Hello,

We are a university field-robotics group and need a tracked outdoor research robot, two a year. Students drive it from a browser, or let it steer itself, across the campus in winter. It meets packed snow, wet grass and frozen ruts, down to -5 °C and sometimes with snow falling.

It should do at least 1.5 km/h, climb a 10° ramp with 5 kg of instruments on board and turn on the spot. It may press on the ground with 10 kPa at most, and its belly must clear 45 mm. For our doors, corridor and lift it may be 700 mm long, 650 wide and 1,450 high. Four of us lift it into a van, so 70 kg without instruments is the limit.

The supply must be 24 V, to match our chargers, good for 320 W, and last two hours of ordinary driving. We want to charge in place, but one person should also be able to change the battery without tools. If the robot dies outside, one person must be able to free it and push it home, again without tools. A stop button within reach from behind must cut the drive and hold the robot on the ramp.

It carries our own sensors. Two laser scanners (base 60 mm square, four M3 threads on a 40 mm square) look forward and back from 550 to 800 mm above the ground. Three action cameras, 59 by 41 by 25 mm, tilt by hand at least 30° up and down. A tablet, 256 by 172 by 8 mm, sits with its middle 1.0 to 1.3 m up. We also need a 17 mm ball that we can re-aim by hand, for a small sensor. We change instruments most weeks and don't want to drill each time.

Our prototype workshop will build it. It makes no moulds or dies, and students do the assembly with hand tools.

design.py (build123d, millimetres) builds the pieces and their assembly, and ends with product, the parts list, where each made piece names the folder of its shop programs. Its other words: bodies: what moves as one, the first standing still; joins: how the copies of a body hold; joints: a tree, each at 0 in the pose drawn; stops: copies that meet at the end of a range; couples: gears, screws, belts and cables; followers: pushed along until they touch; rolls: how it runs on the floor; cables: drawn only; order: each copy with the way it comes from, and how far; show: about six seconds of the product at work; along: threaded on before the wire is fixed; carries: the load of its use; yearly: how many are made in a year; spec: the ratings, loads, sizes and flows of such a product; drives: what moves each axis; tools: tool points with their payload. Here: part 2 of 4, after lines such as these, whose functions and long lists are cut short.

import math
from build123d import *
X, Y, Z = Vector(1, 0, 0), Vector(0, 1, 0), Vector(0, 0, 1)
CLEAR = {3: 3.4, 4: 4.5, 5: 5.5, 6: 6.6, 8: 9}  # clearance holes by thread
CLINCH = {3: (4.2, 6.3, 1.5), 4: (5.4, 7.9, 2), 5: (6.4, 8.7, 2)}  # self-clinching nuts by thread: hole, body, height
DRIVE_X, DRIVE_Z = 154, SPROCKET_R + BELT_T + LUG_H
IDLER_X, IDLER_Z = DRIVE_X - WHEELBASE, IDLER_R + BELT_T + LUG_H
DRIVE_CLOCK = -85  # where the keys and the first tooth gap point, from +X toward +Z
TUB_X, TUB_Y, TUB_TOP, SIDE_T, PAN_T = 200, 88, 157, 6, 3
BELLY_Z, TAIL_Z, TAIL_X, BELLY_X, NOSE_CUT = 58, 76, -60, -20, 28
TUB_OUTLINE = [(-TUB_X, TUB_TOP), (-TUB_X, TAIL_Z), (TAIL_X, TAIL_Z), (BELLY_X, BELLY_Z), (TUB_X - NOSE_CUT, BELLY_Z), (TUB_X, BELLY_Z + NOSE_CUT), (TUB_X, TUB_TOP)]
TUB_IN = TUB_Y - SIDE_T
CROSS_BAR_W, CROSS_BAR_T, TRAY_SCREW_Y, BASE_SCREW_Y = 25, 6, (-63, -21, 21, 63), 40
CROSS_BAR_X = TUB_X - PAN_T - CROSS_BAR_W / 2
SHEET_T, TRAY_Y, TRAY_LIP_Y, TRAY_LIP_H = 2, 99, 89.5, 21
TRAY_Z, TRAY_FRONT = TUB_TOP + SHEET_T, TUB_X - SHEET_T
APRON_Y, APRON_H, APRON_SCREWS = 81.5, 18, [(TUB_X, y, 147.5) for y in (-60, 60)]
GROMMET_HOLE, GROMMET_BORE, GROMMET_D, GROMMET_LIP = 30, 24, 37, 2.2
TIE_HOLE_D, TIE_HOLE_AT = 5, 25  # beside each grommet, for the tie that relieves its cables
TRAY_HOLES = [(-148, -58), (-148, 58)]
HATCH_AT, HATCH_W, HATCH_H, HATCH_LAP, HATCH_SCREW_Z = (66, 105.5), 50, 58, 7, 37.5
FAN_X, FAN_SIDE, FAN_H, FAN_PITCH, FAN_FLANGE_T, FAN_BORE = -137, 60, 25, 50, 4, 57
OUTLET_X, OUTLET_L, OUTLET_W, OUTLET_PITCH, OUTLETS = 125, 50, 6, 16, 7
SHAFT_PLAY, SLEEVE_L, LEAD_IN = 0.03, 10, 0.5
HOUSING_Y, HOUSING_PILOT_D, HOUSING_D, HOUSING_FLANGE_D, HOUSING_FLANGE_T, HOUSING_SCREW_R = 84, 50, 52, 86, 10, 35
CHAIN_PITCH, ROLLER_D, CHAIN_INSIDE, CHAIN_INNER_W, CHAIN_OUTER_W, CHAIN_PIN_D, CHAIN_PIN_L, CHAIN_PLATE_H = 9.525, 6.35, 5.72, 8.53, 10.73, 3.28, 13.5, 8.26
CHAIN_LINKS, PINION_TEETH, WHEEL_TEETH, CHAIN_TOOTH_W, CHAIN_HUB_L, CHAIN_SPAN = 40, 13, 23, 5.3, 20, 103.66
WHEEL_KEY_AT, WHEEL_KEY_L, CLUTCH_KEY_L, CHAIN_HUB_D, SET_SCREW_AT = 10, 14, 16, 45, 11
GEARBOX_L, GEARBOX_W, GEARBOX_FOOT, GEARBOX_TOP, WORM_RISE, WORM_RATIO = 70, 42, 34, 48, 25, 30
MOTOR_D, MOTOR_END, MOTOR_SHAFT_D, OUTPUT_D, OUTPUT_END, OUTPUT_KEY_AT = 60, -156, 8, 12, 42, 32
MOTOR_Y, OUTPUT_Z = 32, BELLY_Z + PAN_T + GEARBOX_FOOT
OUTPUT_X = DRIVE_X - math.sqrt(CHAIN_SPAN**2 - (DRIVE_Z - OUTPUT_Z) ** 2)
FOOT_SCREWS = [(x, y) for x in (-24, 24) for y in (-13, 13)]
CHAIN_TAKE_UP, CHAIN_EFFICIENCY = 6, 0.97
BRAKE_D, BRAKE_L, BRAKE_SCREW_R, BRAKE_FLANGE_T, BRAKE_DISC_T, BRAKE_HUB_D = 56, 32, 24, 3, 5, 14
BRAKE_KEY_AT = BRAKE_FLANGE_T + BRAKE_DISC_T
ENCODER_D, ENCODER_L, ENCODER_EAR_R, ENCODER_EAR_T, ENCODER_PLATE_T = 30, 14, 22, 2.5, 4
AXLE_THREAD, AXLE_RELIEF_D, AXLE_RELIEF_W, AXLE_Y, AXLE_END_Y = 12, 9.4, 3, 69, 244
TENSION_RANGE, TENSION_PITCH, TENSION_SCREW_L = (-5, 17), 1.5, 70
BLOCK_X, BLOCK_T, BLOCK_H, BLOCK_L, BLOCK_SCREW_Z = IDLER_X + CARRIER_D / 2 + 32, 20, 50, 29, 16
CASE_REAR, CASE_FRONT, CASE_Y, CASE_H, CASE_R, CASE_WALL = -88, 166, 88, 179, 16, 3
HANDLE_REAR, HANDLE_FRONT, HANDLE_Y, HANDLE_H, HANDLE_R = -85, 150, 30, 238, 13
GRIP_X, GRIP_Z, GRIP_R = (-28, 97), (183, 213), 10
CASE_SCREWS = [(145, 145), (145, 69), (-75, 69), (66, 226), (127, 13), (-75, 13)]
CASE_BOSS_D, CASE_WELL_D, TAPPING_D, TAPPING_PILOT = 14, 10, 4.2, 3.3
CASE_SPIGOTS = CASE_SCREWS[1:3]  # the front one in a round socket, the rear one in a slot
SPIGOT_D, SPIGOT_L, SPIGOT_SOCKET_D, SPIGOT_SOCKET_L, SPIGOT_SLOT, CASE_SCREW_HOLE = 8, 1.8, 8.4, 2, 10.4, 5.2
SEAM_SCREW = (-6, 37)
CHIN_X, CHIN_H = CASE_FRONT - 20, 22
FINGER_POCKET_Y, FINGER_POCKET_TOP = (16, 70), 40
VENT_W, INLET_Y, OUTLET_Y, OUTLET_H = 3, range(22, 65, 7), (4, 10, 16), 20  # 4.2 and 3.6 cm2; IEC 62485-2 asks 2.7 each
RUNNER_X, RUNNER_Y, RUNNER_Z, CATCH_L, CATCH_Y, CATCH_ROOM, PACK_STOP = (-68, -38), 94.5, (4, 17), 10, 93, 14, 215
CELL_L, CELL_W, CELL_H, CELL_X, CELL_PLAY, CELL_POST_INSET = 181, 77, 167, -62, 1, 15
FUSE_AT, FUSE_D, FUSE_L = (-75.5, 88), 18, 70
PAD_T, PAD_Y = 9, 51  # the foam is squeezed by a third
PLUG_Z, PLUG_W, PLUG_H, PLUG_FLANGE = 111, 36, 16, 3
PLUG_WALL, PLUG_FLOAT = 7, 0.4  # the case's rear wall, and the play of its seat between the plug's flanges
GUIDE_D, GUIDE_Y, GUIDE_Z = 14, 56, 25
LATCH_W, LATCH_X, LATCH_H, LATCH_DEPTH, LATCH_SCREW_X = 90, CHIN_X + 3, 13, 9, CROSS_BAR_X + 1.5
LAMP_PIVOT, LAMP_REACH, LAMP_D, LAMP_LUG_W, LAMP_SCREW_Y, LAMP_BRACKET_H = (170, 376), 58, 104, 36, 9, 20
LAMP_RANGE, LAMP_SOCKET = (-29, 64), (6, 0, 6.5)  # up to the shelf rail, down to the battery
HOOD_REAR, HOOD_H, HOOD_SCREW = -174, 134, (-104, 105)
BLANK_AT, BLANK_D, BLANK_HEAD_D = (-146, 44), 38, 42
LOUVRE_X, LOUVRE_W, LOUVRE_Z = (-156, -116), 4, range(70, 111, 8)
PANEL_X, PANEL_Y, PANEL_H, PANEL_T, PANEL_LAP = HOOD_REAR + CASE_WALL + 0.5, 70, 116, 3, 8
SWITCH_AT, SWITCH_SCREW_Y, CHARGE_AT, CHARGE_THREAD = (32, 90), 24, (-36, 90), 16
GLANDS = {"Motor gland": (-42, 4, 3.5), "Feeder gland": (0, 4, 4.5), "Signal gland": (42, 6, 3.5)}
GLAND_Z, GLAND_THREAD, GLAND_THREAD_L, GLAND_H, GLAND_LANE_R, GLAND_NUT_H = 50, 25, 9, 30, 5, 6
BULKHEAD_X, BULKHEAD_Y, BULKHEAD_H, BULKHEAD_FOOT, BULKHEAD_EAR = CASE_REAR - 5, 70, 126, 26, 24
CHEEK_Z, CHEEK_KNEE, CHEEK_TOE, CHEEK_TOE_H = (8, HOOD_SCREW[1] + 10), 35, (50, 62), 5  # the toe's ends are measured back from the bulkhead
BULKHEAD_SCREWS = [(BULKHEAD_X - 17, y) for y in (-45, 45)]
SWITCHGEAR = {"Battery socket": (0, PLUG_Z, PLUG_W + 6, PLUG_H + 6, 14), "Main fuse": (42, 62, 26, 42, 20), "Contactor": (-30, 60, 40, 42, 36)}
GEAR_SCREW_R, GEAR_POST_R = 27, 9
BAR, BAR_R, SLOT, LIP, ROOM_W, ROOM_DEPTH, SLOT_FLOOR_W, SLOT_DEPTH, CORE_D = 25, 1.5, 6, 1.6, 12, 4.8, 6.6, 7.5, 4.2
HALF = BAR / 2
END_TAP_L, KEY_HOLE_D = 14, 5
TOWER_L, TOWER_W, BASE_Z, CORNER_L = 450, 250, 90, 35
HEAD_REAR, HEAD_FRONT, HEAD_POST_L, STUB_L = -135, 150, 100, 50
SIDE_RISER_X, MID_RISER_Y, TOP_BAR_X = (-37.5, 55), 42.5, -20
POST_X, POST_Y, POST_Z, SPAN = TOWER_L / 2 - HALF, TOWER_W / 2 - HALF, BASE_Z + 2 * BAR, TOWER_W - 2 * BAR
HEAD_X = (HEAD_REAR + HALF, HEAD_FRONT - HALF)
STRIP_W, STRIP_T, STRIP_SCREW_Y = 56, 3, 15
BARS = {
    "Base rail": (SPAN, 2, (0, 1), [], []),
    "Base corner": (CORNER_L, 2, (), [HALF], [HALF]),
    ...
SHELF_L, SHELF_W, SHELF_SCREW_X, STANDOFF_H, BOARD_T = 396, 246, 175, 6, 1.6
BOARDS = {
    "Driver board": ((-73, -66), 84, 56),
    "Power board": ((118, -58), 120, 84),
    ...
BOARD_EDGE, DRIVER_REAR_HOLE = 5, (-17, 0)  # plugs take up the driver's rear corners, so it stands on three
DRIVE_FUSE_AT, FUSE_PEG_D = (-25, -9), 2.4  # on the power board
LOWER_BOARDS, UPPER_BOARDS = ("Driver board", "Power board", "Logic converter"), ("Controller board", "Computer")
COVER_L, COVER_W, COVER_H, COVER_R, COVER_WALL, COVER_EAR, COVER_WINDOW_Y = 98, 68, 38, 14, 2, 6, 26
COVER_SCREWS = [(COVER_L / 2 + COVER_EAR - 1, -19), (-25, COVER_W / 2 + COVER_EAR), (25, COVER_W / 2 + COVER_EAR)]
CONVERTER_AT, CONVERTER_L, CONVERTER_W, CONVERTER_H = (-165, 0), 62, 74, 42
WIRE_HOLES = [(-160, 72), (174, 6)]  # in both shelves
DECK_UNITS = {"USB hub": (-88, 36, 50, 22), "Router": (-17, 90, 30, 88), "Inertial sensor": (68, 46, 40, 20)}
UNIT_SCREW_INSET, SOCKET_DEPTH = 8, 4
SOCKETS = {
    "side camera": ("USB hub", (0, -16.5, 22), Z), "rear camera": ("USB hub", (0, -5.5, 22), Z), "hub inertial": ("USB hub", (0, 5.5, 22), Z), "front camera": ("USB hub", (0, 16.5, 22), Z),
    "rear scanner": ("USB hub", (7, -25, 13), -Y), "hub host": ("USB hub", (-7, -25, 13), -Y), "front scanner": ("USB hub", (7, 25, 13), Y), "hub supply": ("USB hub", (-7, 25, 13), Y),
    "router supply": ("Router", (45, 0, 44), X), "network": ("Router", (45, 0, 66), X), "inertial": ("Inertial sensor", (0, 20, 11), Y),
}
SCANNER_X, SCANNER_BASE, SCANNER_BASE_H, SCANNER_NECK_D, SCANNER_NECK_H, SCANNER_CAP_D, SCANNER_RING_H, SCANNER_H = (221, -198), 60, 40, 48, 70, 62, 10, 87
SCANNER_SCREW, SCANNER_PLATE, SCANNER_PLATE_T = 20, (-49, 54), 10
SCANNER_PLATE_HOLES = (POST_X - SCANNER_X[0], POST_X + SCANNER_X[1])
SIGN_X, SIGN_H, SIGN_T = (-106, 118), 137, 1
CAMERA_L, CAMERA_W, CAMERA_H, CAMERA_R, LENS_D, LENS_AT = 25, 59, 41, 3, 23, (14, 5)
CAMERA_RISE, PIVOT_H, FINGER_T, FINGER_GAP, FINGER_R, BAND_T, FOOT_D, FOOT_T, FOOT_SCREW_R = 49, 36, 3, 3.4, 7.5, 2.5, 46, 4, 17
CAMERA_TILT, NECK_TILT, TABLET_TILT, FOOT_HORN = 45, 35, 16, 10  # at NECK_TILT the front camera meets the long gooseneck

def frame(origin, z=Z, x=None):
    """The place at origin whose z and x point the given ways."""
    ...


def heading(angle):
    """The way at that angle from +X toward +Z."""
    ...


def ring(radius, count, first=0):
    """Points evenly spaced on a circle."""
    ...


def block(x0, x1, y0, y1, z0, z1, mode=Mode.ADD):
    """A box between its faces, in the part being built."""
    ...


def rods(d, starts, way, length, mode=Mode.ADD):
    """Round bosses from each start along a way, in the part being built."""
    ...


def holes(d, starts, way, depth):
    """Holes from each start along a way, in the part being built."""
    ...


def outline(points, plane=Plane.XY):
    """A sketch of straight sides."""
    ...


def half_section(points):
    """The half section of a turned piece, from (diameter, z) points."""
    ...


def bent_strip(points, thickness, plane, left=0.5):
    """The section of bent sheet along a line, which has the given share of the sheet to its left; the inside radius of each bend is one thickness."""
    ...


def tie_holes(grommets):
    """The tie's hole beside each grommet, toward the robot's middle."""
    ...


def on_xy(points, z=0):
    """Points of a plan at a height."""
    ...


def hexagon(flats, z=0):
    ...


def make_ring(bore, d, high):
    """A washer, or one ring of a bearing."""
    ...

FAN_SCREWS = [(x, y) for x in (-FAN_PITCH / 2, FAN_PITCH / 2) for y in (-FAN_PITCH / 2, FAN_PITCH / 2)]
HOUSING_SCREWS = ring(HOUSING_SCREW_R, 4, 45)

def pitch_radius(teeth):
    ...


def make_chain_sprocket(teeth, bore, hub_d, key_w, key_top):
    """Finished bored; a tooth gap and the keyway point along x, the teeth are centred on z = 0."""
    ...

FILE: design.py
PINION_HUB_D = 28


def make_chain_pinion():
    with BuildPart() as pinion:
        add(make_chain_sprocket(PINION_TEETH, OUTPUT_D, PINION_HUB_D, 4, 7.8))
        holes(4, [(0, 0, SET_SCREW_AT)], X, PINION_HUB_D)
    return pinion.part


CHAIN_RISE = math.degrees(math.asin((DRIVE_Z - OUTPUT_Z) / CHAIN_SPAN))


def chain_pins():
    """The pins, clockwise, with the pinion at the origin and the chain wheel on x; the first lies over the chain wheel's key."""
    small, large = pitch_radius(PINION_TEETH), pitch_radius(WHEEL_TEETH)
    lean = math.degrees(math.asin((small - large) / CHAIN_SPAN))
    run, wrap = CHAIN_SPAN * math.cos(math.radians(lean)) / CHAIN_PITCH, WHEEL_TEETH * (0.5 - lean / 180)
    first = run + (90 - lean - DRIVE_CLOCK + CHAIN_RISE) * WHEEL_TEETH / 360
    pins = []
    for k in range(CHAIN_LINKS):
        s = (first + k) % CHAIN_LINKS
        if s < run:
            pins.append(Vector(s * CHAIN_PITCH, small).rotate(Axis.Z, -lean))
        elif s < run + wrap:
            pins.append(X * CHAIN_SPAN + (Y * large).rotate(Axis.Z, -lean - (s - run) * 360 / WHEEL_TEETH))
        elif s < 2 * run + wrap:
            pins.append(X * CHAIN_SPAN + Vector((run + wrap - s) * CHAIN_PITCH, -large).rotate(Axis.Z, lean))
        else:
            pins.append((Y * -small).rotate(Axis.Z, lean - (s - 2 * run - wrap) * 360 / PINION_TEETH))
    return pins


def make_chain():
    pins = chain_pins()
    links = [Location((p + q) / 2, (0, 0, math.degrees(math.atan2(q.Y - p.Y, q.X - p.X)))) for p, q in zip(pins, pins[1:] + pins[:1])]
    with BuildPart() as chain:
        rods(CHAIN_PIN_D, [p - Z * CHAIN_PIN_L / 2 for p in pins], Z, CHAIN_PIN_L)
        rods(ROLLER_D, [p - Z * CHAIN_INSIDE / 2 for p in pins], Z, CHAIN_INSIDE)
        for plates, inside, outside in ((links[::2], CHAIN_INSIDE, CHAIN_INNER_W), (links[1::2], CHAIN_INNER_W + 0.2, CHAIN_OUTER_W)):
            with BuildSketch(Plane.XY.offset(inside / 2), Plane.XY.offset(-outside / 2)):
                with Locations(*plates):
                    SlotCenterToCenter(CHAIN_PITCH, CHAIN_PLATE_H)
            extrude(amount=(outside - inside) / 2)
    return chain.part


BRAKE_SCREWS = ring(BRAKE_SCREW_R, 3, 90)
BRAKE_PLACE = frame((MOTOR_END, 0, WORM_RISE), -X, Y)
MOTOR_TAGS = [(MOTOR_END + 10, y, WORM_RISE + 25) for y in (-21, 21)]


def make_gearmotor_case():
    """The output turns about y at the origin; the motor lies behind the gearbox, above that axis."""
    with BuildPart() as case:
        block(-GEARBOX_L / 2, GEARBOX_L / 2, -GEARBOX_W / 2, GEARBOX_W / 2, -GEARBOX_FOOT, GEARBOX_TOP)
        fillet(case.edges().filter_by(Axis.Y), 6)
        rods(MOTOR_D, [(-GEARBOX_L / 2, 0, WORM_RISE)], -X, -MOTOR_END - GEARBOX_L / 2)
        for x in (-GEARBOX_L / 2 - 9, MOTOR_END + 18):  # seams of the can
            holes(MOTOR_D + 1, [(x, 0, WORM_RISE)], X, 1)
            rods(MOTOR_D - 2, [(x, 0, WORM_RISE)], X, 1)
        for x, y, z in MOTOR_TAGS:
            block(x - 5, x + 5, y - 3, y + 3, z - 6, z + 3)
        holes(MOTOR_SHAFT_D + 0.06, [(MOTOR_END, 0, WORM_RISE)], X, 29 - MOTOR_END)
        holes(45, [(MOTOR_END + 20, 0, WORM_RISE)], X, 82)  # armature
        holes(15, [(-15.1, 0, WORM_RISE)], X, 30.2)  # worm
        holes(37, [(0, -7.1, 0)], Y, 14.2)  # worm wheel
        holes(OUTPUT_D + 0.06, [(0, -GEARBOX_W / 2, 0)], Y, GEARBOX_W)
        holes(6, on_xy(FOOT_SCREWS, -GEARBOX_FOOT), Z, 12)
        holes(3, [(BRAKE_PLACE * Pos(x, y)).position for x, y in BRAKE_SCREWS], X, 11)
    return case.part


def make_gearmotor_rotor():
    """Shaft, worm and armature along z, from the motor's rear face."""
    with BuildPart() as rotor:
        rods(MOTOR_SHAFT_D, [(0, 0, MOTOR_END - 28)], Z, 28 - MOTOR_END + BRAKE_L + ENCODER_PLATE_T + ENCODER_L - 3)
        rods(14, [(0, 0, MOTOR_END - 15)], Z, 30)
        rods(44, [(0, 0, -21)], -Z, 80)
        with BuildSketch(Plane.XZ.offset(1.2 - MOTOR_SHAFT_D / 2)):
            with Locations((0, BRAKE_KEY_AT)):
                SlotOverall(8, 2, rotation=90)
        extrude(amount=-2, mode=Mode.SUBTRACT)
    return rotor.part


def make_gearmotor_output():
    with BuildPart() as output:
        rods(OUTPUT_D, [(0, 0, -GEARBOX_W / 2)], Z, GEARBOX_W / 2 + OUTPUT_END)
        rods(35.6, [(0, 0, -7)], Z, 14)
        with BuildSketch(Plane.YZ.offset(OUTPUT_D / 2 - 2.5)):
            with Locations((0, OUTPUT_KEY_AT)):
                SlotOverall(16, 4, rotation=90)
        extrude(amount=4, mode=Mode.SUBTRACT)
    return output.part


def make_brake_flange():
    """The steel plate that the disc is pressed against."""
    with BuildPart() as flange:
        add(make_ring(BRAKE_HUB_D + 1, BRAKE_D, BRAKE_FLANGE_T))
        holes(3.2, on_xy(BRAKE_SCREWS), Z, BRAKE_FLANGE_T)
    return flange.part


def make_brake_body():
    """Coil, armature plate and spacer sleeves."""
    armature = BRAKE_FLANGE_T + BRAKE_DISC_T
    with BuildPart() as body:
        rods(BRAKE_D, [(0, 0, armature + 3.2)], Z, BRAKE_L - armature - 3.2)
        chamfer(body.edges().group_by(Axis.Z)[-1], 0.5)
        rods(BRAKE_D - 1, [(0, 0, armature)], Z, 3)
        rods(5.5, on_xy(BRAKE_SCREWS, BRAKE_FLANGE_T), Z, BRAKE_L - BRAKE_FLANGE_T - 1)
        holes(BRAKE_HUB_D + 1, [(0, 0, 0)], Z, BRAKE_L)
        holes(3.2, on_xy(BRAKE_SCREWS), Z, BRAKE_L)
    return body.part


def make_brake_disc():
    with BuildPart() as disc:
        rods(40, [(0, 0, 0)], Z, BRAKE_DISC_T)
        rods(BRAKE_HUB_D, [(0, 0, 0)], Z, 2 * BRAKE_DISC_T)
        holes(MOTOR_SHAFT_D, [(0, 0, 0)], Z, 2 * BRAKE_DISC_T)
        block(-1, 1, 0, MOTOR_SHAFT_D / 2 + 1, 0, 2 * BRAKE_DISC_T, Mode.SUBTRACT)
    return disc.part


ENCODER_SCREWS = ring(ENCODER_EAR_R, 2)


def make_encoder_plate():
    with BuildPart() as plate:
        rods(BRAKE_D + 2, [(0, 0, 0)], Z, ENCODER_PLATE_T)
        holes(12, [(0, 0, 0)], Z, ENCODER_PLATE_T)
        holes(CLEAR[3], on_xy(BRAKE_SCREWS), Z, ENCODER_PLATE_T)
        holes(3, on_xy(ENCODER_SCREWS), Z, ENCODER_PLATE_T)
    return plate.part


def make_encoder_case():
    with BuildPart() as case:
        rods(ENCODER_D, [(0, 0, 0)], Z, ENCODER_L)
        fillet(case.edges().group_by(Axis.Z)[-1], 2)
        with BuildSketch():
            SlotCenterToCenter(2 * ENCODER_EAR_R, 8)
        extrude(amount=ENCODER_EAR_T)
        holes(25, [(0, 0, 0)], Z, ENCODER_L - 2)
        holes(CLEAR[3], on_xy(ENCODER_SCREWS), Z, ENCODER_EAR_T)
    return case.part


def make_encoder_disc():
    with BuildPart() as disc:
        rods(12, [(0, 0, 2)], Z, 8)
        rods(24, [(0, 0, 5)], Z, 1)
        holes(MOTOR_SHAFT_D, [(0, 0, 0)], Z, ENCODER_L)
    return disc.part


# ---------------------------------------------------------------- Chassis

SIDE_PLATE_THREADS = [(DRIVE_X + x, DRIVE_Z + z) for x, z in HOUSING_SCREWS] + [(BLOCK_X, IDLER_Z + side * BLOCK_SCREW_Z) for side in (-1, 1)]
HATCH_SCREWS = [(HATCH_AT[0], HATCH_AT[1] + k * HATCH_SCREW_Z) for k in (-1, 1)]
BASE_SCREWS = [(y, BASE_Z + z) for y in (-BASE_SCREW_Y, BASE_SCREW_Y) for z in (HALF, BAR + HALF)]
MOTOR_SCREWS = [(OUTPUT_X + x, side * MOTOR_Y + y) for side in (-1, 1) for x, y in FOOT_SCREWS]


def make_side_plate():
    """Lies flat: its y is the robot's z."""
    with BuildPart() as plate:
        with BuildSketch() as plan:
            Polygon(*TUB_OUTLINE, align=None)
            fillet(plan.vertices().filter_by(lambda v: v.Y < TUB_TOP - 1), 2 * PAN_T)
            with Locations(HATCH_AT):
                RectangleRounded(HATCH_W, HATCH_H, 8, mode=Mode.SUBTRACT)  # the chain is felt, oiled and joined through here
            with Locations((DRIVE_X, DRIVE_Z)):
                Circle(HOUSING_PILOT_D / 2 + 0.2, mode=Mode.SUBTRACT)
            with Locations((IDLER_X + sum(TENSION_RANGE) / 2, IDLER_Z)):
                SlotOverall(TENSION_RANGE[1] - TENSION_RANGE[0] + AXLE_THREAD + 0.3, AXLE_THREAD + 0.3, mode=Mode.SUBTRACT)
        extrude(amount=SIDE_T)
        holes(6, on_xy(SIDE_PLATE_THREADS), Z, SIDE_T)
        holes(4, on_xy(HATCH_SCREWS), Z, SIDE_T)
    return plate.part


def make_chain_cover():
    """Shuts the side plate's hatch"""
    with BuildPart() as cover:
        with BuildSketch():
            RectangleRounded(HATCH_W + 2 * HATCH_LAP, 2 * (HATCH_SCREW_Z + HATCH_LAP), 12)
        extrude(amount=SHEET_T)
        holes(CLEAR[4], [(0, -HATCH_SCREW_Z, 0), (0, HATCH_SCREW_Z, 0)], Z, SHEET_T)
    return cover.part


def make_pan():
    """Floor and end walls of the tub, in one strip"""
    section = bent_strip([*TUB_OUTLINE[:-1], (TUB_X, TUB_TOP - SHEET_T)], PAN_T, Plane.XZ, left=1)  # its front stays under the tray's bend
    with BuildPart() as pan:
        extrude(section, TUB_IN, both=True)
        with BuildSketch(Plane.XY.offset(BELLY_Z)):
            with Locations(*MOTOR_SCREWS):
                SlotCenterToCenter(CHAIN_TAKE_UP, CLEAR[6])  # the motor slides to set the chain
            with Locations((OUTLET_X, 0)), GridLocations(0, OUTLET_PITCH, 1, OUTLETS):
                SlotOverall(OUTLET_L, OUTLET_W)  # the fan's air and any water leave here
        extrude(amount=PAN_T, mode=Mode.SUBTRACT)
        for end in (-1, 1):
            holes(CLEAR[5], [(end * TUB_X, y, z) for y, z in BASE_SCREWS], X * -end, PAN_T)
        holes(4, APRON_SCREWS, -X, PAN_T)
    return pan.part


CROSS_BAR_THREADS = {5: [(0, y) for y in TRAY_SCREW_Y], 6: [(LATCH_SCREW_X - CROSS_BAR_X, 0)]}


def make_cross_bar():
    """Ties the tub's top and takes the tray's screws"""
    with BuildPart() as bar:
        block(-CROSS_BAR_W / 2, CROSS_BAR_W / 2, -TUB_IN, TUB_IN, 0, CROSS_BAR_T)
        for d, points in CROSS_BAR_THREADS.items():
            holes(d, on_xy(points), Z, CROSS_BAR_T)
    return bar.part


TRAY_SCREWS = [(-CROSS_BAR_X, y) for y in TRAY_SCREW_Y]
FAN_NUTS = [(FAN_X + x, y) for x, y in FAN_SCREWS]


def make_battery_tray():
    """Shuts the tub; its top face is z = 0. The apron's screws hold its front, so nothing stands in the battery's way.

    Its lips guide the pack and reach over the runners. Drawn out, the pack tips onto them, and its catches rise into the notches; lifted by the handle it comes free."""
    y, z, top = TRAY_Y - SHEET_T / 2, -SHEET_T / 2, TRAY_LIP_H + SHEET_T / 2
    section = bent_strip([(-TRAY_LIP_Y, top), (-y, top), (-y, z), (y, z), (y, top), (TRAY_LIP_Y, top)], SHEET_T, Plane.YZ.offset(TRAY_FRONT))
    apron = bent_strip([(CROSS_BAR_X, z), (TUB_X + SHEET_T / 2, z), (TUB_X + SHEET_T / 2, -APRON_H)], SHEET_T, Plane.XZ)
    notch = RUNNER_X[0] + CATCH_L + PACK_STOP
    with BuildPart() as tray:
        extrude(section, TRAY_FRONT + TUB_X - 1, dir=-X)
        extrude(apron, APRON_Y, both=True)
        block(notch - CATCH_L - CATCH_ROOM, notch, -RUNNER_Y, RUNNER_Y, TRAY_LIP_H, TRAY_LIP_H + SHEET_T, Mode.SUBTRACT)
        holes(CLEAR[4], [(x, y, z - TRAY_Z) for x, y, z in APRON_SCREWS], X, SHEET_T)
        holes(CLEAR[5], on_xy(TRAY_SCREWS), -Z, SHEET_T)
        holes(CLEAR[6], [(LATCH_SCREW_X, 0, 0)], -Z, SHEET_T)
        holes(GROMMET_HOLE, on_xy(TRAY_HOLES), -Z, SHEET_T)
        holes(TIE_HOLE_D, on_xy(tie_holes(TRAY_HOLES)), -Z, SHEET_T)
        holes(FAN_BORE, [(FAN_X, 0, 0)], -Z, SHEET_T)
        holes(CLINCH[4][0], on_xy(FAN_NUTS), -Z, SHEET_T)
        holes(CLINCH[5][0], on_xy(BULKHEAD_SCREWS), -Z, SHEET_T)
    return tray.part


def make_battery_latch():
    """Its lip enters the groove under the battery's chin and holds the pack back and down."""
    section = bent_strip([(CHIN_X - LATCH_DEPTH, LATCH_H), (LATCH_X, LATCH_H), (LATCH_X, SHEET_T / 2), (TRAY_FRONT, SHEET_T / 2)], SHEET_T, Plane.XZ)
    with BuildPart() as latch:
        extrude(section, LATCH_W / 2, both=True)
        corners = latch.edges().filter_by(Axis.Z).group_by(Axis.X)
        fillet(corners[0] + corners[-1], 3)
        holes(CLEAR[6], [(LATCH_SCREW_X, 0, 0)], Z, SHEET_T)
    return latch.part


def gear_screws(unit):
    """Where a unit's two screws sit on the bulkhead, in y and z: at the ends of its longer side."""
    y, z, wide, high, _ = SWITCHGEAR[unit]
    return [(y + k * GEAR_SCREW_R, z) if wide > high else (y, z + k * GEAR_SCREW_R) for k in (-1, 1)]


def make_bulkhead():
    """Carries socket, fuse and contactor and takes the battery's guide pegs. Its cheeks hold the rear housing, and their toes prop it on the tray against the plug's push"""
    x, y = BULKHEAD_X - SHEET_T / 2, CASE_Y - CASE_WALL - SHEET_T / 2
    upright = bent_strip([(x, BULKHEAD_H), (x, SHEET_T / 2), (BULKHEAD_X - BULKHEAD_FOOT, SHEET_T / 2)], SHEET_T, Plane.XZ)
    (low, high), (ear, heel, toe) = CHEEK_Z, (BULKHEAD_X - back for back in (BULKHEAD_EAR, *CHEEK_TOE))
    cheeks = bent_strip([(toe, -y), (x, -y), (x, y), (toe, y)], SHEET_T, Plane.XY)
    cheek = outline([(BULKHEAD_X, low), (BULKHEAD_X, high), (ear, high), (ear, CHEEK_KNEE), (toe, CHEEK_TOE_H), (toe, 0), (heel, 0), (ear, low)], Plane.XZ)
    with BuildPart() as bulkhead:
        extrude(cheeks, high, dir=Z)
        extrude(cheek, CASE_Y, both=True, mode=Mode.INTERSECT)
        extrude(upright, BULKHEAD_Y, both=True)
        block(BULKHEAD_X, BULKHEAD_X - SHEET_T, -PLUG_W / 2 - 1, PLUG_W / 2 + 1, PLUG_Z - PLUG_H / 2 - 1, PLUG_Z + PLUG_H / 2 + 1, Mode.SUBTRACT)
        block(BULKHEAD_X - BULKHEAD_FOOT, FAN_X + FAN_SIDE / 2 + 1, -FAN_SIDE / 2 - 1, FAN_SIDE / 2 + 1, 0, SHEET_T, Mode.SUBTRACT)  # clears the fan
        holes(CLEAR[5], on_xy(BULKHEAD_SCREWS), Z, SHEET_T)
        holes(GUIDE_D + 0.8, [(BULKHEAD_X, side * GUIDE_Y, GUIDE_Z) for side in (-1, 1)], -X, SHEET_T)
        holes(CLINCH[4][0], [(BULKHEAD_X, y, z) for unit in SWITCHGEAR for y, z in gear_screws(unit)], -X, SHEET_T)
        holes(CLINCH[5][0], [(HOOD_SCREW[0], -CASE_Y, HOOD_SCREW[1])], Y, 2 * CASE_Y)
    return bulkhead.part


def rounded_box(x0, x1, y, z0, z1, radius, square_front=False):
    """A box, the same to both sides, with its top and upright edges rounded."""
    with BuildPart() as box:
        block(x0, x1, -y, y, z0, z1)
        edges = box.edges().filter_by(lambda e: e.center().Z > z0 + 0.1 and not (square_front and e.center().X > x1 - 0.1))
        fillet(edges, radius)
    return box.part


def make_rear_housing():
    """The blue hood behind the battery. Its roof is shut and no lead passes through it, so it lifts off over the switch panel."""
    front, wall = CASE_REAR - 1, CASE_WALL
    outside = rounded_box(HOOD_REAR, front, CASE_Y, 0, HOOD_H, CASE_R, True)
    inside = rounded_box(HOOD_REAR + wall, front, CASE_Y - wall, 0, HOOD_H - wall, CASE_R - wall, True)
    with BuildPart() as hood:
        add(outside)
        for side in (-1, 1):
            rods(BLANK_HEAD_D + 4, [(BLANK_AT[0], side * CASE_Y, BLANK_AT[1])], Y * -side, CASE_R)
        add(inside, mode=Mode.SUBTRACT)
        for side in (-1, 1):
            seat = [(HOOD_SCREW[0], side * CASE_Y, HOOD_SCREW[1])]
            holes(15, seat, Y * -side, 1)
            holes(CLEAR[5], seat, Y * -side, wall)
        holes(BLANK_D, [(BLANK_AT[0], -CASE_Y, BLANK_AT[1])], Y, 2 * CASE_Y)
        holes(BLANK_D + 2, [(BLANK_AT[0], wall - CASE_Y, BLANK_AT[1])], Y, 2 * (CASE_Y - wall))  # behind the plugs' barbs
        block(HOOD_REAR, HOOD_REAR + wall, PANEL_LAP - PANEL_Y, PANEL_Y - PANEL_LAP, 0, PANEL_H - PANEL_LAP, Mode.SUBTRACT)  # laps the switch panel
        block(HOOD_REAR, HOOD_REAR + wall, -PANEL_Y - 0.5, PANEL_Y + 0.5, 0, 2 * PANEL_T + 1, Mode.SUBTRACT)  # over its foot
        for z in LOUVRE_Z:  # the fan's inlet, sloping down and out
            slot = [(CASE_Y - wall, z + wall), (CASE_Y - wall, z + wall + LOUVRE_W), (CASE_Y, z + LOUVRE_W), (CASE_Y, z)]
            extrude(outline(slot, Plane.YZ.offset(LOUVRE_X[0])), LOUVRE_X[1] - LOUVRE_X[0], dir=X, mode=Mode.SUBTRACT)
    return hood.part


SWITCH_SCREWS = [(SWITCH_AT[0] + k * SWITCH_SCREW_Y, SWITCH_AT[1]) for k in (-1, 1)]


def make_switch_panel():
    """Stands on the tray in the hood's back, with main switch, charging socket and cable glands"""
    x, z = PANEL_X + PANEL_T / 2, PANEL_T / 2
    section = bent_strip([(x, PANEL_H), (x, z), (1 - TUB_X, z)], PANEL_T, Plane.XZ)
    with BuildPart() as panel:
        extrude(section, PANEL_Y, both=True)
        fillet(panel.edges().filter_by(Axis.X).group_by(Axis.Z)[-1], 4)
        holes(CLEAR[5], on_xy(TRAY_SCREWS), Z, PANEL_T)
        holes(23, [(PANEL_X, *SWITCH_AT)], X, PANEL_T)
        holes(CLEAR[4], [(PANEL_X, y, z) for y, z in SWITCH_SCREWS], X, PANEL_T)
        holes(CHARGE_THREAD + 0.2, [(PANEL_X, *CHARGE_AT)], X, PANEL_T)
        holes(GLAND_THREAD + 0.2, [(PANEL_X, y, GLAND_Z) for y, *_ in GLANDS.values()], X, PANEL_T)
    return panel.part


def make_charging_socket():
    """With its cap on; its flange seats on the panel at z = 0"""
    with BuildPart() as socket:
        revolve(half_section([(0, -12), (CHARGE_THREAD, -12), (CHARGE_THREAD, 0), (22, 0), (22, 2), (19, 2), (19, 11), (17, 12), (0, 12)]), Axis.Z)
        rods(2.5, on_xy(ring(3, 2), -12), -Z, 5)
    return socket.part


def make_switchgear(name):
    """A bought unit on the bulkhead: a body on a foot with two screw ears, and two terminals."""
    wide, high, deep = SWITCHGEAR[name][2:]
    turn = 0 if wide > high else 90
    with BuildPart() as unit:
        block(-wide / 2, wide / 2, -high / 2, high / 2, 0, deep)
        fillet(unit.edges().filter_by(Axis.Z), 2)
        with BuildSketch():
            SlotCenterToCenter(2 * GEAR_SCREW_R, 10, rotation=turn)
        extrude(amount=3)
        holes(CLEAR[4], on_xy(ring(GEAR_SCREW_R, 2, turn)), Z, 3)
        rods(6, on_xy(ring(GEAR_POST_R, 2, turn), deep), Z, 4)
    return unit.part


def make_battery_socket():
    with BuildPart() as socket:
        add(make_switchgear("Battery socket"))
        block(-PLUG_W / 2 - 0.2, PLUG_W / 2 + 0.2, -PLUG_H / 2 - 0.2, PLUG_H / 2 + 0.2, 0, 10, Mode.SUBTRACT)
    return socket.part


def make_main_switch():
    """Battery isolator; its flange lies behind the panel at z = 0, the neck and key stand out along z."""
    with BuildPart() as switch:
        with BuildSketch():
            SlotCenterToCenter(2 * SWITCH_SCREW_Y, 14)
        extrude(amount=-6)
        rods(36, [(0, 0, 0)], -Z, 18)
        rods(6, on_xy(ring(10, 2), -18), -Z, 5)
        rods(22, [(0, 0, 0)], Z, 12)
        block(-4, 4, -10, 10, 12, 24)
        holes(4, on_xy(ring(SWITCH_SCREW_Y, 2)), -Z, 6)
    return switch.part

# ---------------------------------------------------------------- Battery pack


def battery_body(inset=0):
    """The case with its handle, or the room inside it."""
    box = rounded_box(CASE_REAR + inset, CASE_FRONT - inset, CASE_Y - inset, inset, CASE_H - inset, CASE_R - inset)
    tower = rounded_box(HANDLE_REAR + inset, HANDLE_FRONT - inset, HANDLE_Y - inset, CASE_H - 2 * CASE_R, HANDLE_H - inset, HANDLE_R - inset)
    with BuildPart() as body:
        add(tower)
        with BuildSketch(Plane.XZ):
            with Locations((sum(GRIP_X) / 2, sum(GRIP_Z) / 2)):
                RectangleRounded(GRIP_X[1] - GRIP_X[0] + 2 * inset, GRIP_Z[1] - GRIP_Z[0] + 2 * inset, GRIP_R + inset)
        extrude(amount=HANDLE_Y, both=True, mode=Mode.SUBTRACT)
        if not inset:
            fillet(body.edges(Select.LAST).filter_by(lambda e: abs(abs(e.center().Y) - HANDLE_Y) < 0.01 and GRIP_Z[0] - 1 < e.center().Z < GRIP_Z[1] + 1 and GRIP_X[0] - 1 < e.center().X < GRIP_X[1] + 1), 3)
        add(box)
        block(CHIN_X - inset, CASE_FRONT, -CASE_Y, CASE_Y, 0, CHIN_H + inset, Mode.SUBTRACT)
        for side in (-1, 1):  # finger pockets behind the chin, to draw the pack out by
            near, far = side * (FINGER_POCKET_Y[0] - inset), side * (FINGER_POCKET_Y[1] + inset)
            block(CHIN_X + CASE_WALL - inset, CASE_FRONT - CASE_WALL + inset, near, far, CHIN_H, FINGER_POCKET_TOP + inset, Mode.SUBTRACT)
        if not inset:
            chamfer(body.faces().sort_by(Axis.Z)[0].edges(), 1.5)
    return body.part


def guide_peg():
    with BuildPart() as peg:
        revolve(half_section([(0, -1), (GUIDE_D + 8, -1), (GUIDE_D + 8, 4), (GUIDE_D, 4), (GUIDE_D, 14), (GUIDE_D - 5, 17), (0, 17)]), Axis.Z)
    return peg.part


def case_spigot():
    with BuildPart() as spigot:
        rods(SPIGOT_D, [(0, 0, 0)], Z, SPIGOT_L)
        chamfer(spigot.edges().group_by(Axis.Z)[-1], LEAD_IN)
    return spigot.part


def make_battery_shell(side):
    """One half of the case. The screws go down wells in the right half, into bosses of the left.

    Two spigots set the halves to each other; the slot of one, and the screws' wide holes, take up what the prints differ in length."""
    outside, inside, wall = battery_body(), battery_body(CASE_WALL), CASE_WALL
    seam, spigots = ([(x, 0, z) for x, z in points] for points in (CASE_SCREWS, CASE_SPIGOTS))
    lamp_z, (fuse_x, fuse_z) = LAMP_PIVOT[1] - TRAY_Z, FUSE_AT
    seat_y, seat_z = (size / 2 + PLUG_FLANGE + PLUG_FLOAT for size in (PLUG_W, PLUG_H))
    with BuildPart() as fittings:
        rods(CASE_BOSS_D, seam, Y * side, CASE_Y)
        block(CASE_REAR, CASE_REAR + PLUG_WALL, 0, side * CASE_Y, 0, CASE_H)  # the rear wall bears the plug's push
        for x in (CELL_X - wall - CELL_PLAY, CELL_X + CELL_L + CELL_PLAY):  # ribs round the blocks
            block(x, x + wall, side * 45, side * CASE_Y, 0, CASE_H)
        for x in (CELL_X + 30, CELL_X + CELL_L - 30):
            block(x, x + wall, side * (CELL_W + CELL_PLAY), side * CASE_Y, 0, CASE_H)
        block(CHIN_X - LATCH_DEPTH - wall, CHIN_X, 0, side * (LATCH_W / 2 + 4), 0, LATCH_H + 6)  # behind the latch's groove
        block(CASE_REAR, fuse_x + FUSE_D / 2 + wall, side * (FUSE_L / 2 - 10), side * (FUSE_L / 2 + wall), fuse_z - FUSE_D / 2 - wall, fuse_z + FUSE_D / 2 + wall)  # cup of the fuse holder
        holes(FUSE_D + 0.4, [(fuse_x, 0, fuse_z)], Y * side, FUSE_L / 2 + 0.2)
        block(fuse_x - 3.5, CELL_X, 0, side * (FUSE_L / 2 + wall), fuse_z - 3.5, fuse_z + 3.5, Mode.SUBTRACT)  # lets its lead in
        block(HANDLE_FRONT - 17, HANDLE_FRONT, 0, side * 16, lamp_z - 6, lamp_z + 6)  # for the lamp's screws
        add(outside, mode=Mode.INTERSECT)
    with BuildPart() as shell:
        add(outside)
        add(inside, mode=Mode.SUBTRACT)
        split(bisect_by=Plane.XZ, keep=Keep.TOP if side < 0 else Keep.BOTTOM)
        add(fittings.part)
        # The peg leads the plug in and holds the pack's rear down; its shoulder stops on the bulkhead
        with Locations(frame((CASE_REAR, side * GUIDE_Y, GUIDE_Z), -X)):
            add(guide_peg())
        block(*RUNNER_X, side * CASE_Y, side * RUNNER_Y, *RUNNER_Z)  # runner under the tray's lip
        block(RUNNER_X[0], RUNNER_X[0] + CATCH_L, side * CASE_Y, side * CATCH_Y, RUNNER_Z[1], TRAY_LIP_H - 1)  # its catch
        block(CHIN_X - LATCH_DEPTH, CHIN_X, -LATCH_W / 2 - 1, LATCH_W / 2 + 1, LATCH_H - SHEET_T / 2, LATCH_H + SHEET_T / 2 + 1.5, Mode.SUBTRACT)
        block(CASE_REAR, CASE_REAR + wall, -PLUG_W / 2 - 0.2, PLUG_W / 2 + 0.2, PLUG_Z - PLUG_H / 2 - 0.2, PLUG_Z + PLUG_H / 2 + 0.2, Mode.SUBTRACT)
        block(CASE_REAR + wall - PLUG_FLOAT, CASE_REAR + PLUG_WALL, -seat_y, seat_y, PLUG_Z - seat_z, PLUG_Z + seat_z, Mode.SUBTRACT)  # seat of the plug's inner flange
        holes(TAPPING_PILOT, [(HANDLE_FRONT, side * LAMP_SCREW_Y, lamp_z)], -X, 17)
        for y in INLET_Y:  # air comes in over the finger pockets
            block(CHIN_X + wall + 2, CASE_FRONT - wall - 2, side * y - VENT_W / 2, side * y + VENT_W / 2, FINGER_POCKET_TOP, FINGER_POCKET_TOP + wall, Mode.SUBTRACT)
        for y in OUTLET_Y:  # and the blocks' gas leaves at the very top of the handle
            block(HANDLE_REAR, HANDLE_REAR + HANDLE_R, side * y - VENT_W / 2, side * y + VENT_W / 2, HANDLE_H - wall - OUTLET_H, HANDLE_H - wall, Mode.SUBTRACT)
        if side < 0:
            holes(CASE_WELL_D, [(x, -5, z) for x, z in CASE_SCREWS], -Y, CASE_Y)
            holes(SPIGOT_SOCKET_D, spigots[:1], -Y, SPIGOT_SOCKET_L)
            with BuildSketch(Plane.XZ):
                with Locations(CASE_SPIGOTS[1]):
                    SlotOverall(SPIGOT_SLOT, SPIGOT_SOCKET_D)
            extrude(amount=SPIGOT_SOCKET_L, mode=Mode.SUBTRACT)
            holes(CASE_SCREW_HOLE, seam, -Y, 5)
            holes(CLEAR[4], [(CASE_FRONT, *SEAM_SCREW)], -X, wall)
        else:
            with Locations(*[frame(at, -Y) for at in spigots]):
                add(case_spigot())
            holes(TAPPING_PILOT, [(x, -2, z) for x, z in CASE_SCREWS], Y, 17)
            block(CASE_FRONT - wall - 14, CASE_FRONT - wall, SEAM_SCREW[0] - 6, 12, SEAM_SCREW[1] - 6, SEAM_SCREW[1] + 6)  # tab behind the seam
            holes(TAPPING_PILOT, [(CASE_FRONT - wall, *SEAM_SCREW)], -X, 14)
    return shell.part


def make_right_battery_shell():
    return make_battery_shell(-1)


def make_left_battery_shell():
    return make_battery_shell(1)


POST_H = 4
CELL_POSTS = [(10, side * (CELL_W / 2 - CELL_POST_INSET), CELL_H - 8) for side in (-1, 1)]  # their tops, tapped M5


def make_battery_block():
    """Sealed lead block, 181 x 77 x 167, its posts sunk in the lid's corners"""
    with BuildPart() as cell:
        block(0, CELL_L, -CELL_W / 2, CELL_W / 2, 0, CELL_H)
        fillet(cell.edges().filter_by(Axis.Z), 3)
        block(0, 22, -CELL_W / 2, CELL_W / 2, CELL_H - 12, CELL_H, Mode.SUBTRACT)
        rods(10, CELL_POSTS, -Z, POST_H)
        holes(5, CELL_POSTS, -Z, 10)
    return cell.part


def make_pack_fuse():
    """A sealed holder in the flexible link between the two blocks, halfway up the case"""
    with BuildPart() as holder:
        Cylinder(FUSE_D / 2, FUSE_L)
        chamfer(holder.edges().filter_by(GeomType.CIRCLE), 1)
    return holder.part


def make_battery_pad():
    """Self-adhesive foam in the top of each shell, over its block"""
    with BuildPart() as pad:
        with BuildSketch():
            RectangleRounded(130, 36, 8)
        extrude(amount=PAD_T)
    return pad.part


def make_battery_plug():
    """Caught between the shells by its two flanges; z = 0 is the case's outer face"""
    with BuildPart() as plug:
        block(-PLUG_W / 2, PLUG_W / 2, -PLUG_H / 2, PLUG_H / 2, -18, 15.5)
        chamfer(plug.edges().group_by(Axis.Z)[-1], 1.5)
        for z in (0, -CASE_WALL - 2):
            block(-PLUG_W / 2 - PLUG_FLANGE, PLUG_W / 2 + PLUG_FLANGE, -PLUG_H / 2 - PLUG_FLANGE, PLUG_H / 2 + PLUG_FLANGE, z, z + 2)
    return plug.part


def make_lamp_bracket():
    """Its origin is on the handle's front face, level with the pivot."""
    y, reach = LAMP_LUG_W / 2 + SHEET_T / 2, LAMP_PIVOT[0] - HANDLE_FRONT
    section = bent_strip([(reach + 10, -y), (SHEET_T / 2, -y), (SHEET_T / 2, y), (reach + 10, y)], SHEET_T, Plane.XY)
    with BuildPart() as bracket:
        extrude(section, LAMP_BRACKET_H / 2, both=True)
        fillet(bracket.edges().filter_by(Axis.Y).group_by(Axis.X)[-1], 6)
        holes(CLEAR[6], [(reach, -LAMP_LUG_W, 0)], Y, 2 * LAMP_LUG_W)
        holes(CLEAR[4], [(0, -LAMP_SCREW_Y, 0), (0, LAMP_SCREW_Y, 0)], X, SHEET_T)
    return bracket.part


def make_work_lamp():
    """Folded face down, its cooling fins on top; the origin is its pivot."""
    with BuildPart() as lamp:
        with Locations((LAMP_REACH, 0, -25)):
            Cylinder(LAMP_D / 2, 14, align=(Align.CENTER, Align.CENTER, Align.MIN))
            fillet(lamp.edges().filter_by(GeomType.CIRCLE), 3)
            Cone(34, 26, 34, align=(Align.CENTER, Align.CENTER, Align.MIN))
            Cylinder(LAMP_D / 2 - 7, 4, mode=Mode.SUBTRACT)  # the lens lies sunk in the rim
        fin = outline([(20, -12), (45, -12), (44, 4), (38, 11), (20, 11)], Plane.XZ)
        for k in range(30):
            extrude(Pos(LAMP_REACH, 0) * Rot(0, 0, 12 * k) * fin, 1.2, both=True)
        rods(20, [(0, -LAMP_LUG_W / 2, 0)], Y, LAMP_LUG_W)
        block(0, 32, -LAMP_LUG_W / 2, LAMP_LUG_W / 2, -10, 10)
        holes(CLEAR[6], [(0, -LAMP_LUG_W / 2, 0)], Y, LAMP_LUG_W)
        holes(8, [LAMP_SOCKET], Z, 10)  # its lead is unplugged here before the pack comes out
        rods(12, [(LAMP_REACH, 0, 0)], Z, 11)  # switch
    return lamp.part


# ---------------------------------------------------------------- Tower


def bar_cores(cores):
    """Where the screw cores lie along the section's x."""
    return [(k - (cores - 1) / 2) * BAR for k in range(cores)]


def profile(cores):
    """The section of the 25 x 25 or 50 x 25 profile."""
    slot = [(SLOT / 2, 0), (SLOT / 2, -LIP), (ROOM_W / 2, -LIP), (ROOM_W / 2, -ROOM_DEPTH), (SLOT_FLOOR_W / 2, -SLOT_DEPTH)]
    slot = slot[::-1] + [(-x, y) for x, y in slot]
    mouths = [Location((x, side * HALF), 90 - 90 * side) for x in bar_cores(cores) for side in (-1, 1)] + [Location((end * cores * HALF, 0), -90 * end) for end in (-1, 1)]
    with BuildSketch() as section:
        RectangleRounded(cores * BAR, BAR, BAR_R)
        with Locations(*mouths):
            Polygon(*slot, align=None, mode=Mode.SUBTRACT)
        with Locations(*[(x, 0) for x in bar_cores(cores)]):
            Circle(CORE_D / 2, mode=Mode.SUBTRACT)
        if cores == 2:
            hollow = [(4.5, -10.5), (4.5, -6.5), (7.5, -3.5), (7.5, 3.5), (4.5, 6.5), (4.5, 10.5)]
            Polygon(*hollow, *[(-x, -y) for x, y in hollow], align=None, mode=Mode.SUBTRACT)
    return section.sketch


def make_bar(name):
    """A sawn length of profile along z, as BARS lists it."""
    length, cores, tapped, across_x, across_y = BARS[name]
    with BuildPart() as bar:
        extrude(profile(cores), length)
        for end in tapped:
            holes(5, [(x, 0, end * length) for x in bar_cores(cores)], -Z if end else Z, END_TAP_L)
        if across_x:
            holes(KEY_HOLE_D, [(-cores * HALF, 0, z) for z in across_x], X, cores * BAR)
        if across_y:
            holes(KEY_HOLE_D, [(x, -HALF, z) for z in across_y for x in bar_cores(cores)], Y, BAR)
    return bar.part


def board_holes(name, placed=False):
    """The screw holes of a board, about its own middle or on its shelf."""
    (x0, y0), length, width = BOARDS[name]
    corners = [(i * (length / 2 - BOARD_EDGE), k * (width / 2 - BOARD_EDGE)) for i in (-1, 1) for k in (-1, 1)]
    return [(placed * x0 + x, placed * y0 + y) for x, y in ([DRIVER_REAR_HOLE, *corners[2:]] if name == "Driver board" else corners)]


SHELF_SCREWS = [(x, y) for x in (-SHELF_SCREW_X, SHELF_SCREW_X) for y in (-POST_Y, POST_Y)]
CONVERTER_SCREWS = [(CONVERTER_AT[0], CONVERTER_AT[1] + side * (CONVERTER_W / 2 + 6)) for side in (-1, 1)]
COVER_AT = BOARDS["Driver board"][0]
SHELF_NUTS = CONVERTER_SCREWS + [(COVER_AT[0] + x, COVER_AT[1] + y) for x, y in COVER_SCREWS]
LOWER_CLINCHED = [p for name in LOWER_BOARDS for p in board_holes(name, True)] + SHELF_NUTS
UPPER_CLINCHED = [p for name in UPPER_BOARDS for p in board_holes(name, True)]


def make_shelf(clinched):
    with BuildPart() as shelf:
        with BuildSketch():
            RectangleRounded(SHELF_L, SHELF_W, 3)
        extrude(amount=SHEET_T)
        holes(CLEAR[5], on_xy(SHELF_SCREWS), Z, SHEET_T)
        holes(GROMMET_HOLE, on_xy(WIRE_HOLES), Z, SHEET_T)
        holes(TIE_HOLE_D, on_xy(tie_holes(WIRE_HOLES)), Z, SHEET_T)
        holes(CLINCH[3][0], on_xy(clinched), Z, SHEET_T)
    return shelf.part


def make_lower_shelf():
    return make_shelf(LOWER_CLINCHED)


def make_upper_shelf():
    return make_shelf(UPPER_CLINCHED)


def unit_screws(name):
    """The two screws of a deck unit, along x from its middle."""
    return [(end * (DECK_UNITS[name][1] / 2 - UNIT_SCREW_INSET), 0) for end in (-1, 1)]


STRIP_SCREWS = [(x, side * STRIP_SCREW_Y) for x in HEAD_X for side in (-1, 1)]


def make_deck_strip():
    """Runs between the middle risers and carries hub, router and inertial sensor"""
    with BuildPart() as strip:
        with BuildSketch():
            with Locations((sum(HEAD_X) / 2, 0)):
                RectangleRounded(HEAD_FRONT - HEAD_REAR, STRIP_W, 3)
        extrude(amount=STRIP_T)
        holes(CLEAR[5], on_xy(STRIP_SCREWS), Z, STRIP_T)
        holes(CLEAR[3], [(DECK_UNITS[name][0] + x, y, 0) for name in DECK_UNITS for x, y in unit_screws(name)], Z, STRIP_T)
    return strip.part


def make_deck_unit(name):
    _, length, width, high = DECK_UNITS[name]
    with BuildPart() as unit:
        block(-length / 2, length / 2, -width / 2, width / 2, 0, high)
        fillet(unit.edges().filter_by(lambda e: e.center().Z > 1), 4)
        holes(3, on_xy(unit_screws(name)), Z, 6)
        with Locations(*[frame(at, way) for owner, at, way in SOCKETS.values() if owner == name]):
            Box(12, 6, 2 * SOCKET_DEPTH, mode=Mode.SUBTRACT)
    return unit.part


def make_board(name):
    _, length, width = BOARDS[name]
    with BuildPart() as board:
        block(-length / 2, length / 2, -width / 2, width / 2, 0, BOARD_T)
        holes(3.2, on_xy(board_holes(name)), Z, BOARD_T)
    return board.part


def make_driver_board():
    return make_board("Driver board")


def make_power_board():
    with BuildPart() as board:
        add(make_board("Power board"))
        holes(FUSE_PEG_D, on_xy([DRIVE_FUSE_AT]), Z, BOARD_T)
    return board.part


def make_controller_board():
    return make_board("Controller board")


def make_computer():
    with BuildPart() as computer:
        add(make_board("Computer"))
        block(-22, 22, -20, 20, BOARD_T, 6)
        for y in range(-20, 20, 6):  # heat sink
            block(-22, 22, y, y + 2, 6, 16)
        for x in (-27, -8, 11):  # USB and network sockets
            block(x, x + 16, 22, 36, BOARD_T, 15)
            block(x, x + 16, -36, -24, BOARD_T, 13)
        block(38, 48, -10, 10, BOARD_T, 11)  # supply
    return computer.part


def make_logic_converter():
    with BuildPart() as converter:
        add(make_board("Logic converter"))
        for end in (-1, 1):
            block(end * 33, end * 24, -8, 8, BOARD_T, 13)  # terminals
            rods(10, [(end * 17, -8, BOARD_T), (end * 17, 8, BOARD_T)], Z, 16)  # capacitors
        rods(18, [(0, -9, BOARD_T)], Z, 11)  # coil
        block(-9, 9, 6, 20, BOARD_T, 18)  # heat sink
    return converter.part


def make_sensor_converter():
    """Potted in a finned case, with a screw ear on each side."""
    with BuildPart() as converter:
        block(-CONVERTER_L / 2, CONVERTER_L / 2, -CONVERTER_W / 2, CONVERTER_W / 2, 0, CONVERTER_H)
        fillet(converter.edges().filter_by(Axis.X).group_by(Axis.Z)[-1], 8)
        for y in range(-24, 25, 8):
            block(-CONVERTER_L / 2, CONVERTER_L / 2, y - 2, y + 2, CONVERTER_H - 7, CONVERTER_H, Mode.SUBTRACT)
        block(-8, 8, -CONVERTER_W / 2 - 11, CONVERTER_W / 2 + 11, 0, 3)
        holes(CLEAR[3], [(x - CONVERTER_AT[0], y - CONVERTER_AT[1], 0) for x, y in CONVERTER_SCREWS], Z, 3)
    return converter.part


def make_driver_cover():
    """The grey box over the motor driver; the power wires leave by the window in its rear end."""
    x, y, wall = COVER_L / 2, COVER_W / 2, COVER_WALL
    outside, inside = rounded_box(-x, x, y, 0, COVER_H, COVER_R), rounded_box(wall - x, x - wall, y - wall, 0, COVER_H - wall, COVER_R - wall)
    with BuildPart() as cover:
        with BuildSketch():
            for ex, ey in COVER_SCREWS:
                with Locations((ex, ey)):
                    RectangleRounded(2 * COVER_EAR + 2, 2 * COVER_EAR + 2, 2)
        extrude(amount=3)
        add(outside)
        add(inside, mode=Mode.SUBTRACT)
        block(-x, COVER_R - x, -COVER_WINDOW_Y, COVER_WINDOW_Y, 0, 22, Mode.SUBTRACT)
        block(x - wall, x, -11, 11, 0, 16, Mode.SUBTRACT)  # control cable
        for k in range(-16, 17, 8):  # vents
            block(k - 2, k + 2, y - wall, y, 6, 22, Mode.SUBTRACT)
        holes(CLEAR[3], on_xy(COVER_SCREWS), Z, 3)
    return cover.part


SCANNER_SCREWS = [(x, y) for x in (-SCANNER_SCREW, SCANNER_SCREW) for y in (-SCANNER_SCREW, SCANNER_SCREW)]  # M3 on 40 x 40
SCANNER_PLATE_SCREWS = [(x, side * MID_RISER_Y) for x in SCANNER_PLATE_HOLES for side in (-1, 1)]
SINK_D = 6.9


def make_scanner_plate():
    """The scanner stands over its origin and looks along x."""
    with BuildPart() as plate:
        with BuildSketch():
            with Locations((sum(SCANNER_PLATE) / 2, 0)):
                RectangleRounded(SCANNER_PLATE[1] - SCANNER_PLATE[0], 2 * MID_RISER_Y + BAR, 2)
        extrude(amount=SCANNER_PLATE_T)
        holes(CLEAR[5], on_xy(SCANNER_PLATE_SCREWS), Z, SCANNER_PLATE_T)
        with Locations(*[frame(p, -Z) for p in on_xy(SCANNER_SCREWS)]):
            CounterSinkHole(CLEAR[3] / 2, SINK_D / 2, SCANNER_PLATE_T, 90)
    return plate.part


def make_scanner():
    half, top = SCANNER_BASE / 2, SCANNER_NECK_H + SCANNER_RING_H
    with BuildPart() as scanner:
        block(-half, half, -half, half, 0, SCANNER_BASE_H)
        fillet(scanner.edges().filter_by(Axis.Z), 6)
        chamfer(scanner.faces().sort_by(Axis.Z)[-1].edges(), 3)
        revolve(half_section([
            (0, SCANNER_BASE_H), (SCANNER_NECK_D + 2, SCANNER_BASE_H), (SCANNER_NECK_D - 2, SCANNER_NECK_H), (SCANNER_NECK_D - 2, top),
            (SCANNER_CAP_D, top), (SCANNER_CAP_D, SCANNER_H - 3), (SCANNER_CAP_D - 6, SCANNER_H), (0, SCANNER_H)]), Axis.Z)
        block(-half + 2, -18, -14, 14, SCANNER_BASE_H, SCANNER_NECK_H)  # blind sector
        holes(3, on_xy(SCANNER_SCREWS), Z, 8)
    return scanner.part


def make_scanner_ring():
    with BuildPart() as band:
        revolve(half_section([(SCANNER_NECK_D - 2, 0), (SCANNER_CAP_D - 4, 0), (SCANNER_CAP_D, 2), (SCANNER_CAP_D, SCANNER_RING_H), (SCANNER_NECK_D - 2, SCANNER_RING_H)]), Axis.Z)
    return band.part


# ---------------------------------------------------------------- Head fittings


def make_sign():
    with BuildPart() as sign:
        block(0, SIGN_X[1] - SIGN_X[0], 0, SIGN_H, 0, SIGN_T)
    return sign.part


def camera_outline(x, grown=0):
    """The camera's outline seen from in front, about its pivot."""
    with BuildSketch(Plane.YZ.offset(x)) as sketch:
        with Locations((0, CAMERA_RISE)):
            RectangleRounded(CAMERA_W + 2 * grown, CAMERA_H + 2 * grown, max(CAMERA_R + grown, 1))
    return sketch.sketch


LENS = (0, LENS_AT[0], CAMERA_RISE + LENS_AT[1])


def make_camera():
    with BuildPart() as camera:
        extrude(camera_outline(-CAMERA_L / 2), CAMERA_L - 1)
        rods(LENS_D, [LENS], X, CAMERA_L / 2 + 7)
        chamfer(camera.edges().group_by(Axis.X)[-1], 1.5)
        holes(14, [Vector(LENS) + X * (CAMERA_L / 2 + 7)], -X, 1.5)
        extrude(camera_outline(-CAMERA_L / 2, -7), 0.5, mode=Mode.SUBTRACT)  # screen
    return camera.part


def make_camera_face():
    with BuildPart() as face:
        extrude(camera_outline(CAMERA_L / 2 - 1), 1.5)
        holes(LENS_D, [LENS], X, CAMERA_L)
        holes(9, [(CAMERA_L / 2, -17, CAMERA_RISE + 8)], X, 1)  # power button
    return face.part


def fingers(middles, reach):
    """Mount fingers, 3 thick, round the pivot and on to a height, in the part being built."""
    for y in middles:
        rods(2 * FINGER_R, [(0, y - FINGER_T / 2, 0)], Y, FINGER_T)
        block(-FINGER_R, FINGER_R, y - FINGER_T / 2, y + FINGER_T / 2, 0, reach)


FINGER_STEP = FINGER_T + FINGER_GAP
BAND_SCREW_Z, BAND_LUG_Y = CAMERA_RISE + CAMERA_H / 2 + BAND_T + 3.5, 4.5


def make_camera_frame():
    """A band round the camera, slit on top and drawn shut by a screw, on two fingers."""
    low, top = CAMERA_RISE - CAMERA_H / 2, CAMERA_RISE + CAMERA_H / 2
    with BuildPart() as band:
        extrude(camera_outline(-CAMERA_L / 2 - 2, BAND_T), CAMERA_L + 0.5)
        fingers((-FINGER_STEP / 2, FINGER_STEP / 2), 12)
        block(-FINGER_R, FINGER_R, -FINGER_STEP - FINGER_T / 2, FINGER_STEP + FINGER_T / 2, 12, low)
        block(-6, 6, -BAND_LUG_Y, BAND_LUG_Y + 2, top, BAND_SCREW_Z + 4.2)
        extrude(frame((0, BAND_LUG_Y, BAND_SCREW_Z), Y, X) * hexagon(5.7), 2, mode=Mode.SUBTRACT)
        extrude(camera_outline(-CAMERA_L / 2), CAMERA_L, mode=Mode.SUBTRACT)
        extrude(camera_outline(-CAMERA_L / 2, -3), -2, mode=Mode.SUBTRACT)
        block(-CAMERA_L, CAMERA_L, -0.75, 0.75, CAMERA_RISE, BAND_SCREW_Z + 5, Mode.SUBTRACT)
        block(-6, 6, 0, CAMERA_W, CAMERA_RISE - 8, CAMERA_RISE + 8, Mode.SUBTRACT)  # for the USB plug
        holes(CLEAR[3], [(0, -BAND_LUG_Y, BAND_SCREW_Z)], Y, 2 * BAND_LUG_Y)
        holes(5.3, [(0, -FINGER_STEP, 0)], Y, 2 * FINGER_STEP)
    return band.part


CLEVIS_Y = FINGER_STEP + FINGER_T / 2
NUT_SEAT_Y = CLEVIS_Y + 1


def make_camera_foot():
    """Three fingers and a nut pocket on a round foot whose four holes suit a bar in either way; the origin is the pivot.

    The floor between the fingers is a V, on whose flanks the frame's tilt ends."""
    tilt = math.radians(CAMERA_TILT)
    root = -(FINGER_R + 0.1) / math.sin(tilt)
    half = [(11, FOOT_T - PIVOT_H), (FINGER_R, -18), (FOOT_HORN, -10), (FOOT_HORN, root + FOOT_HORN / math.tan(tilt))]
    with BuildPart() as foot:
        rods(FOOT_D, [(0, 0, -PIVOT_H)], Z, FOOT_T)
        chamfer(foot.edges().group_by(Axis.Z)[-1], 1)
        extrude(outline([*half, (0, root), *[(-x, z) for x, z in half[::-1]]], Plane.XZ), CLEVIS_Y, both=True)
        fingers((-FINGER_STEP, 0, FINGER_STEP), -11)
        rods(13, [(0, CLEVIS_Y, 0)], Y, 5)
        extrude(frame((0, NUT_SEAT_Y, 0), Y, X) * hexagon(8.2), 4, mode=Mode.SUBTRACT)
        holes(5.3, [(0, -CLEVIS_Y, 0)], Y, 3 * CLEVIS_Y)
        holes(CLEAR[5], on_xy(ring(FOOT_SCREW_R, 4), -PIVOT_H), Z, FOOT_T)
    return foot.part


THUMB_THREAD_L = 22


def make_thumb_screw():
    with BuildPart() as screw:
        rods(5, [(0, 0, 0)], -Z, THUMB_THREAD_L)
        rods(10, [(0, 0, 0)], Z, 22)
        with BuildSketch(Plane.XY.offset(22)) as knob:
            Circle(10)
            with PolarLocations(12, 4):
                Circle(5.5, mode=Mode.SUBTRACT)
            fillet(knob.vertices(), 1)
        extrude(amount=14)
    return screw.part


def neck_ends(neck):
    """The places of a gooseneck's foot and of its ball; z runs along the neck."""
    points, first, last = neck
    return [frame((x, 0, z), heading(angle), Y) for (x, z), angle in ((points[0], first), (points[-1], last))]
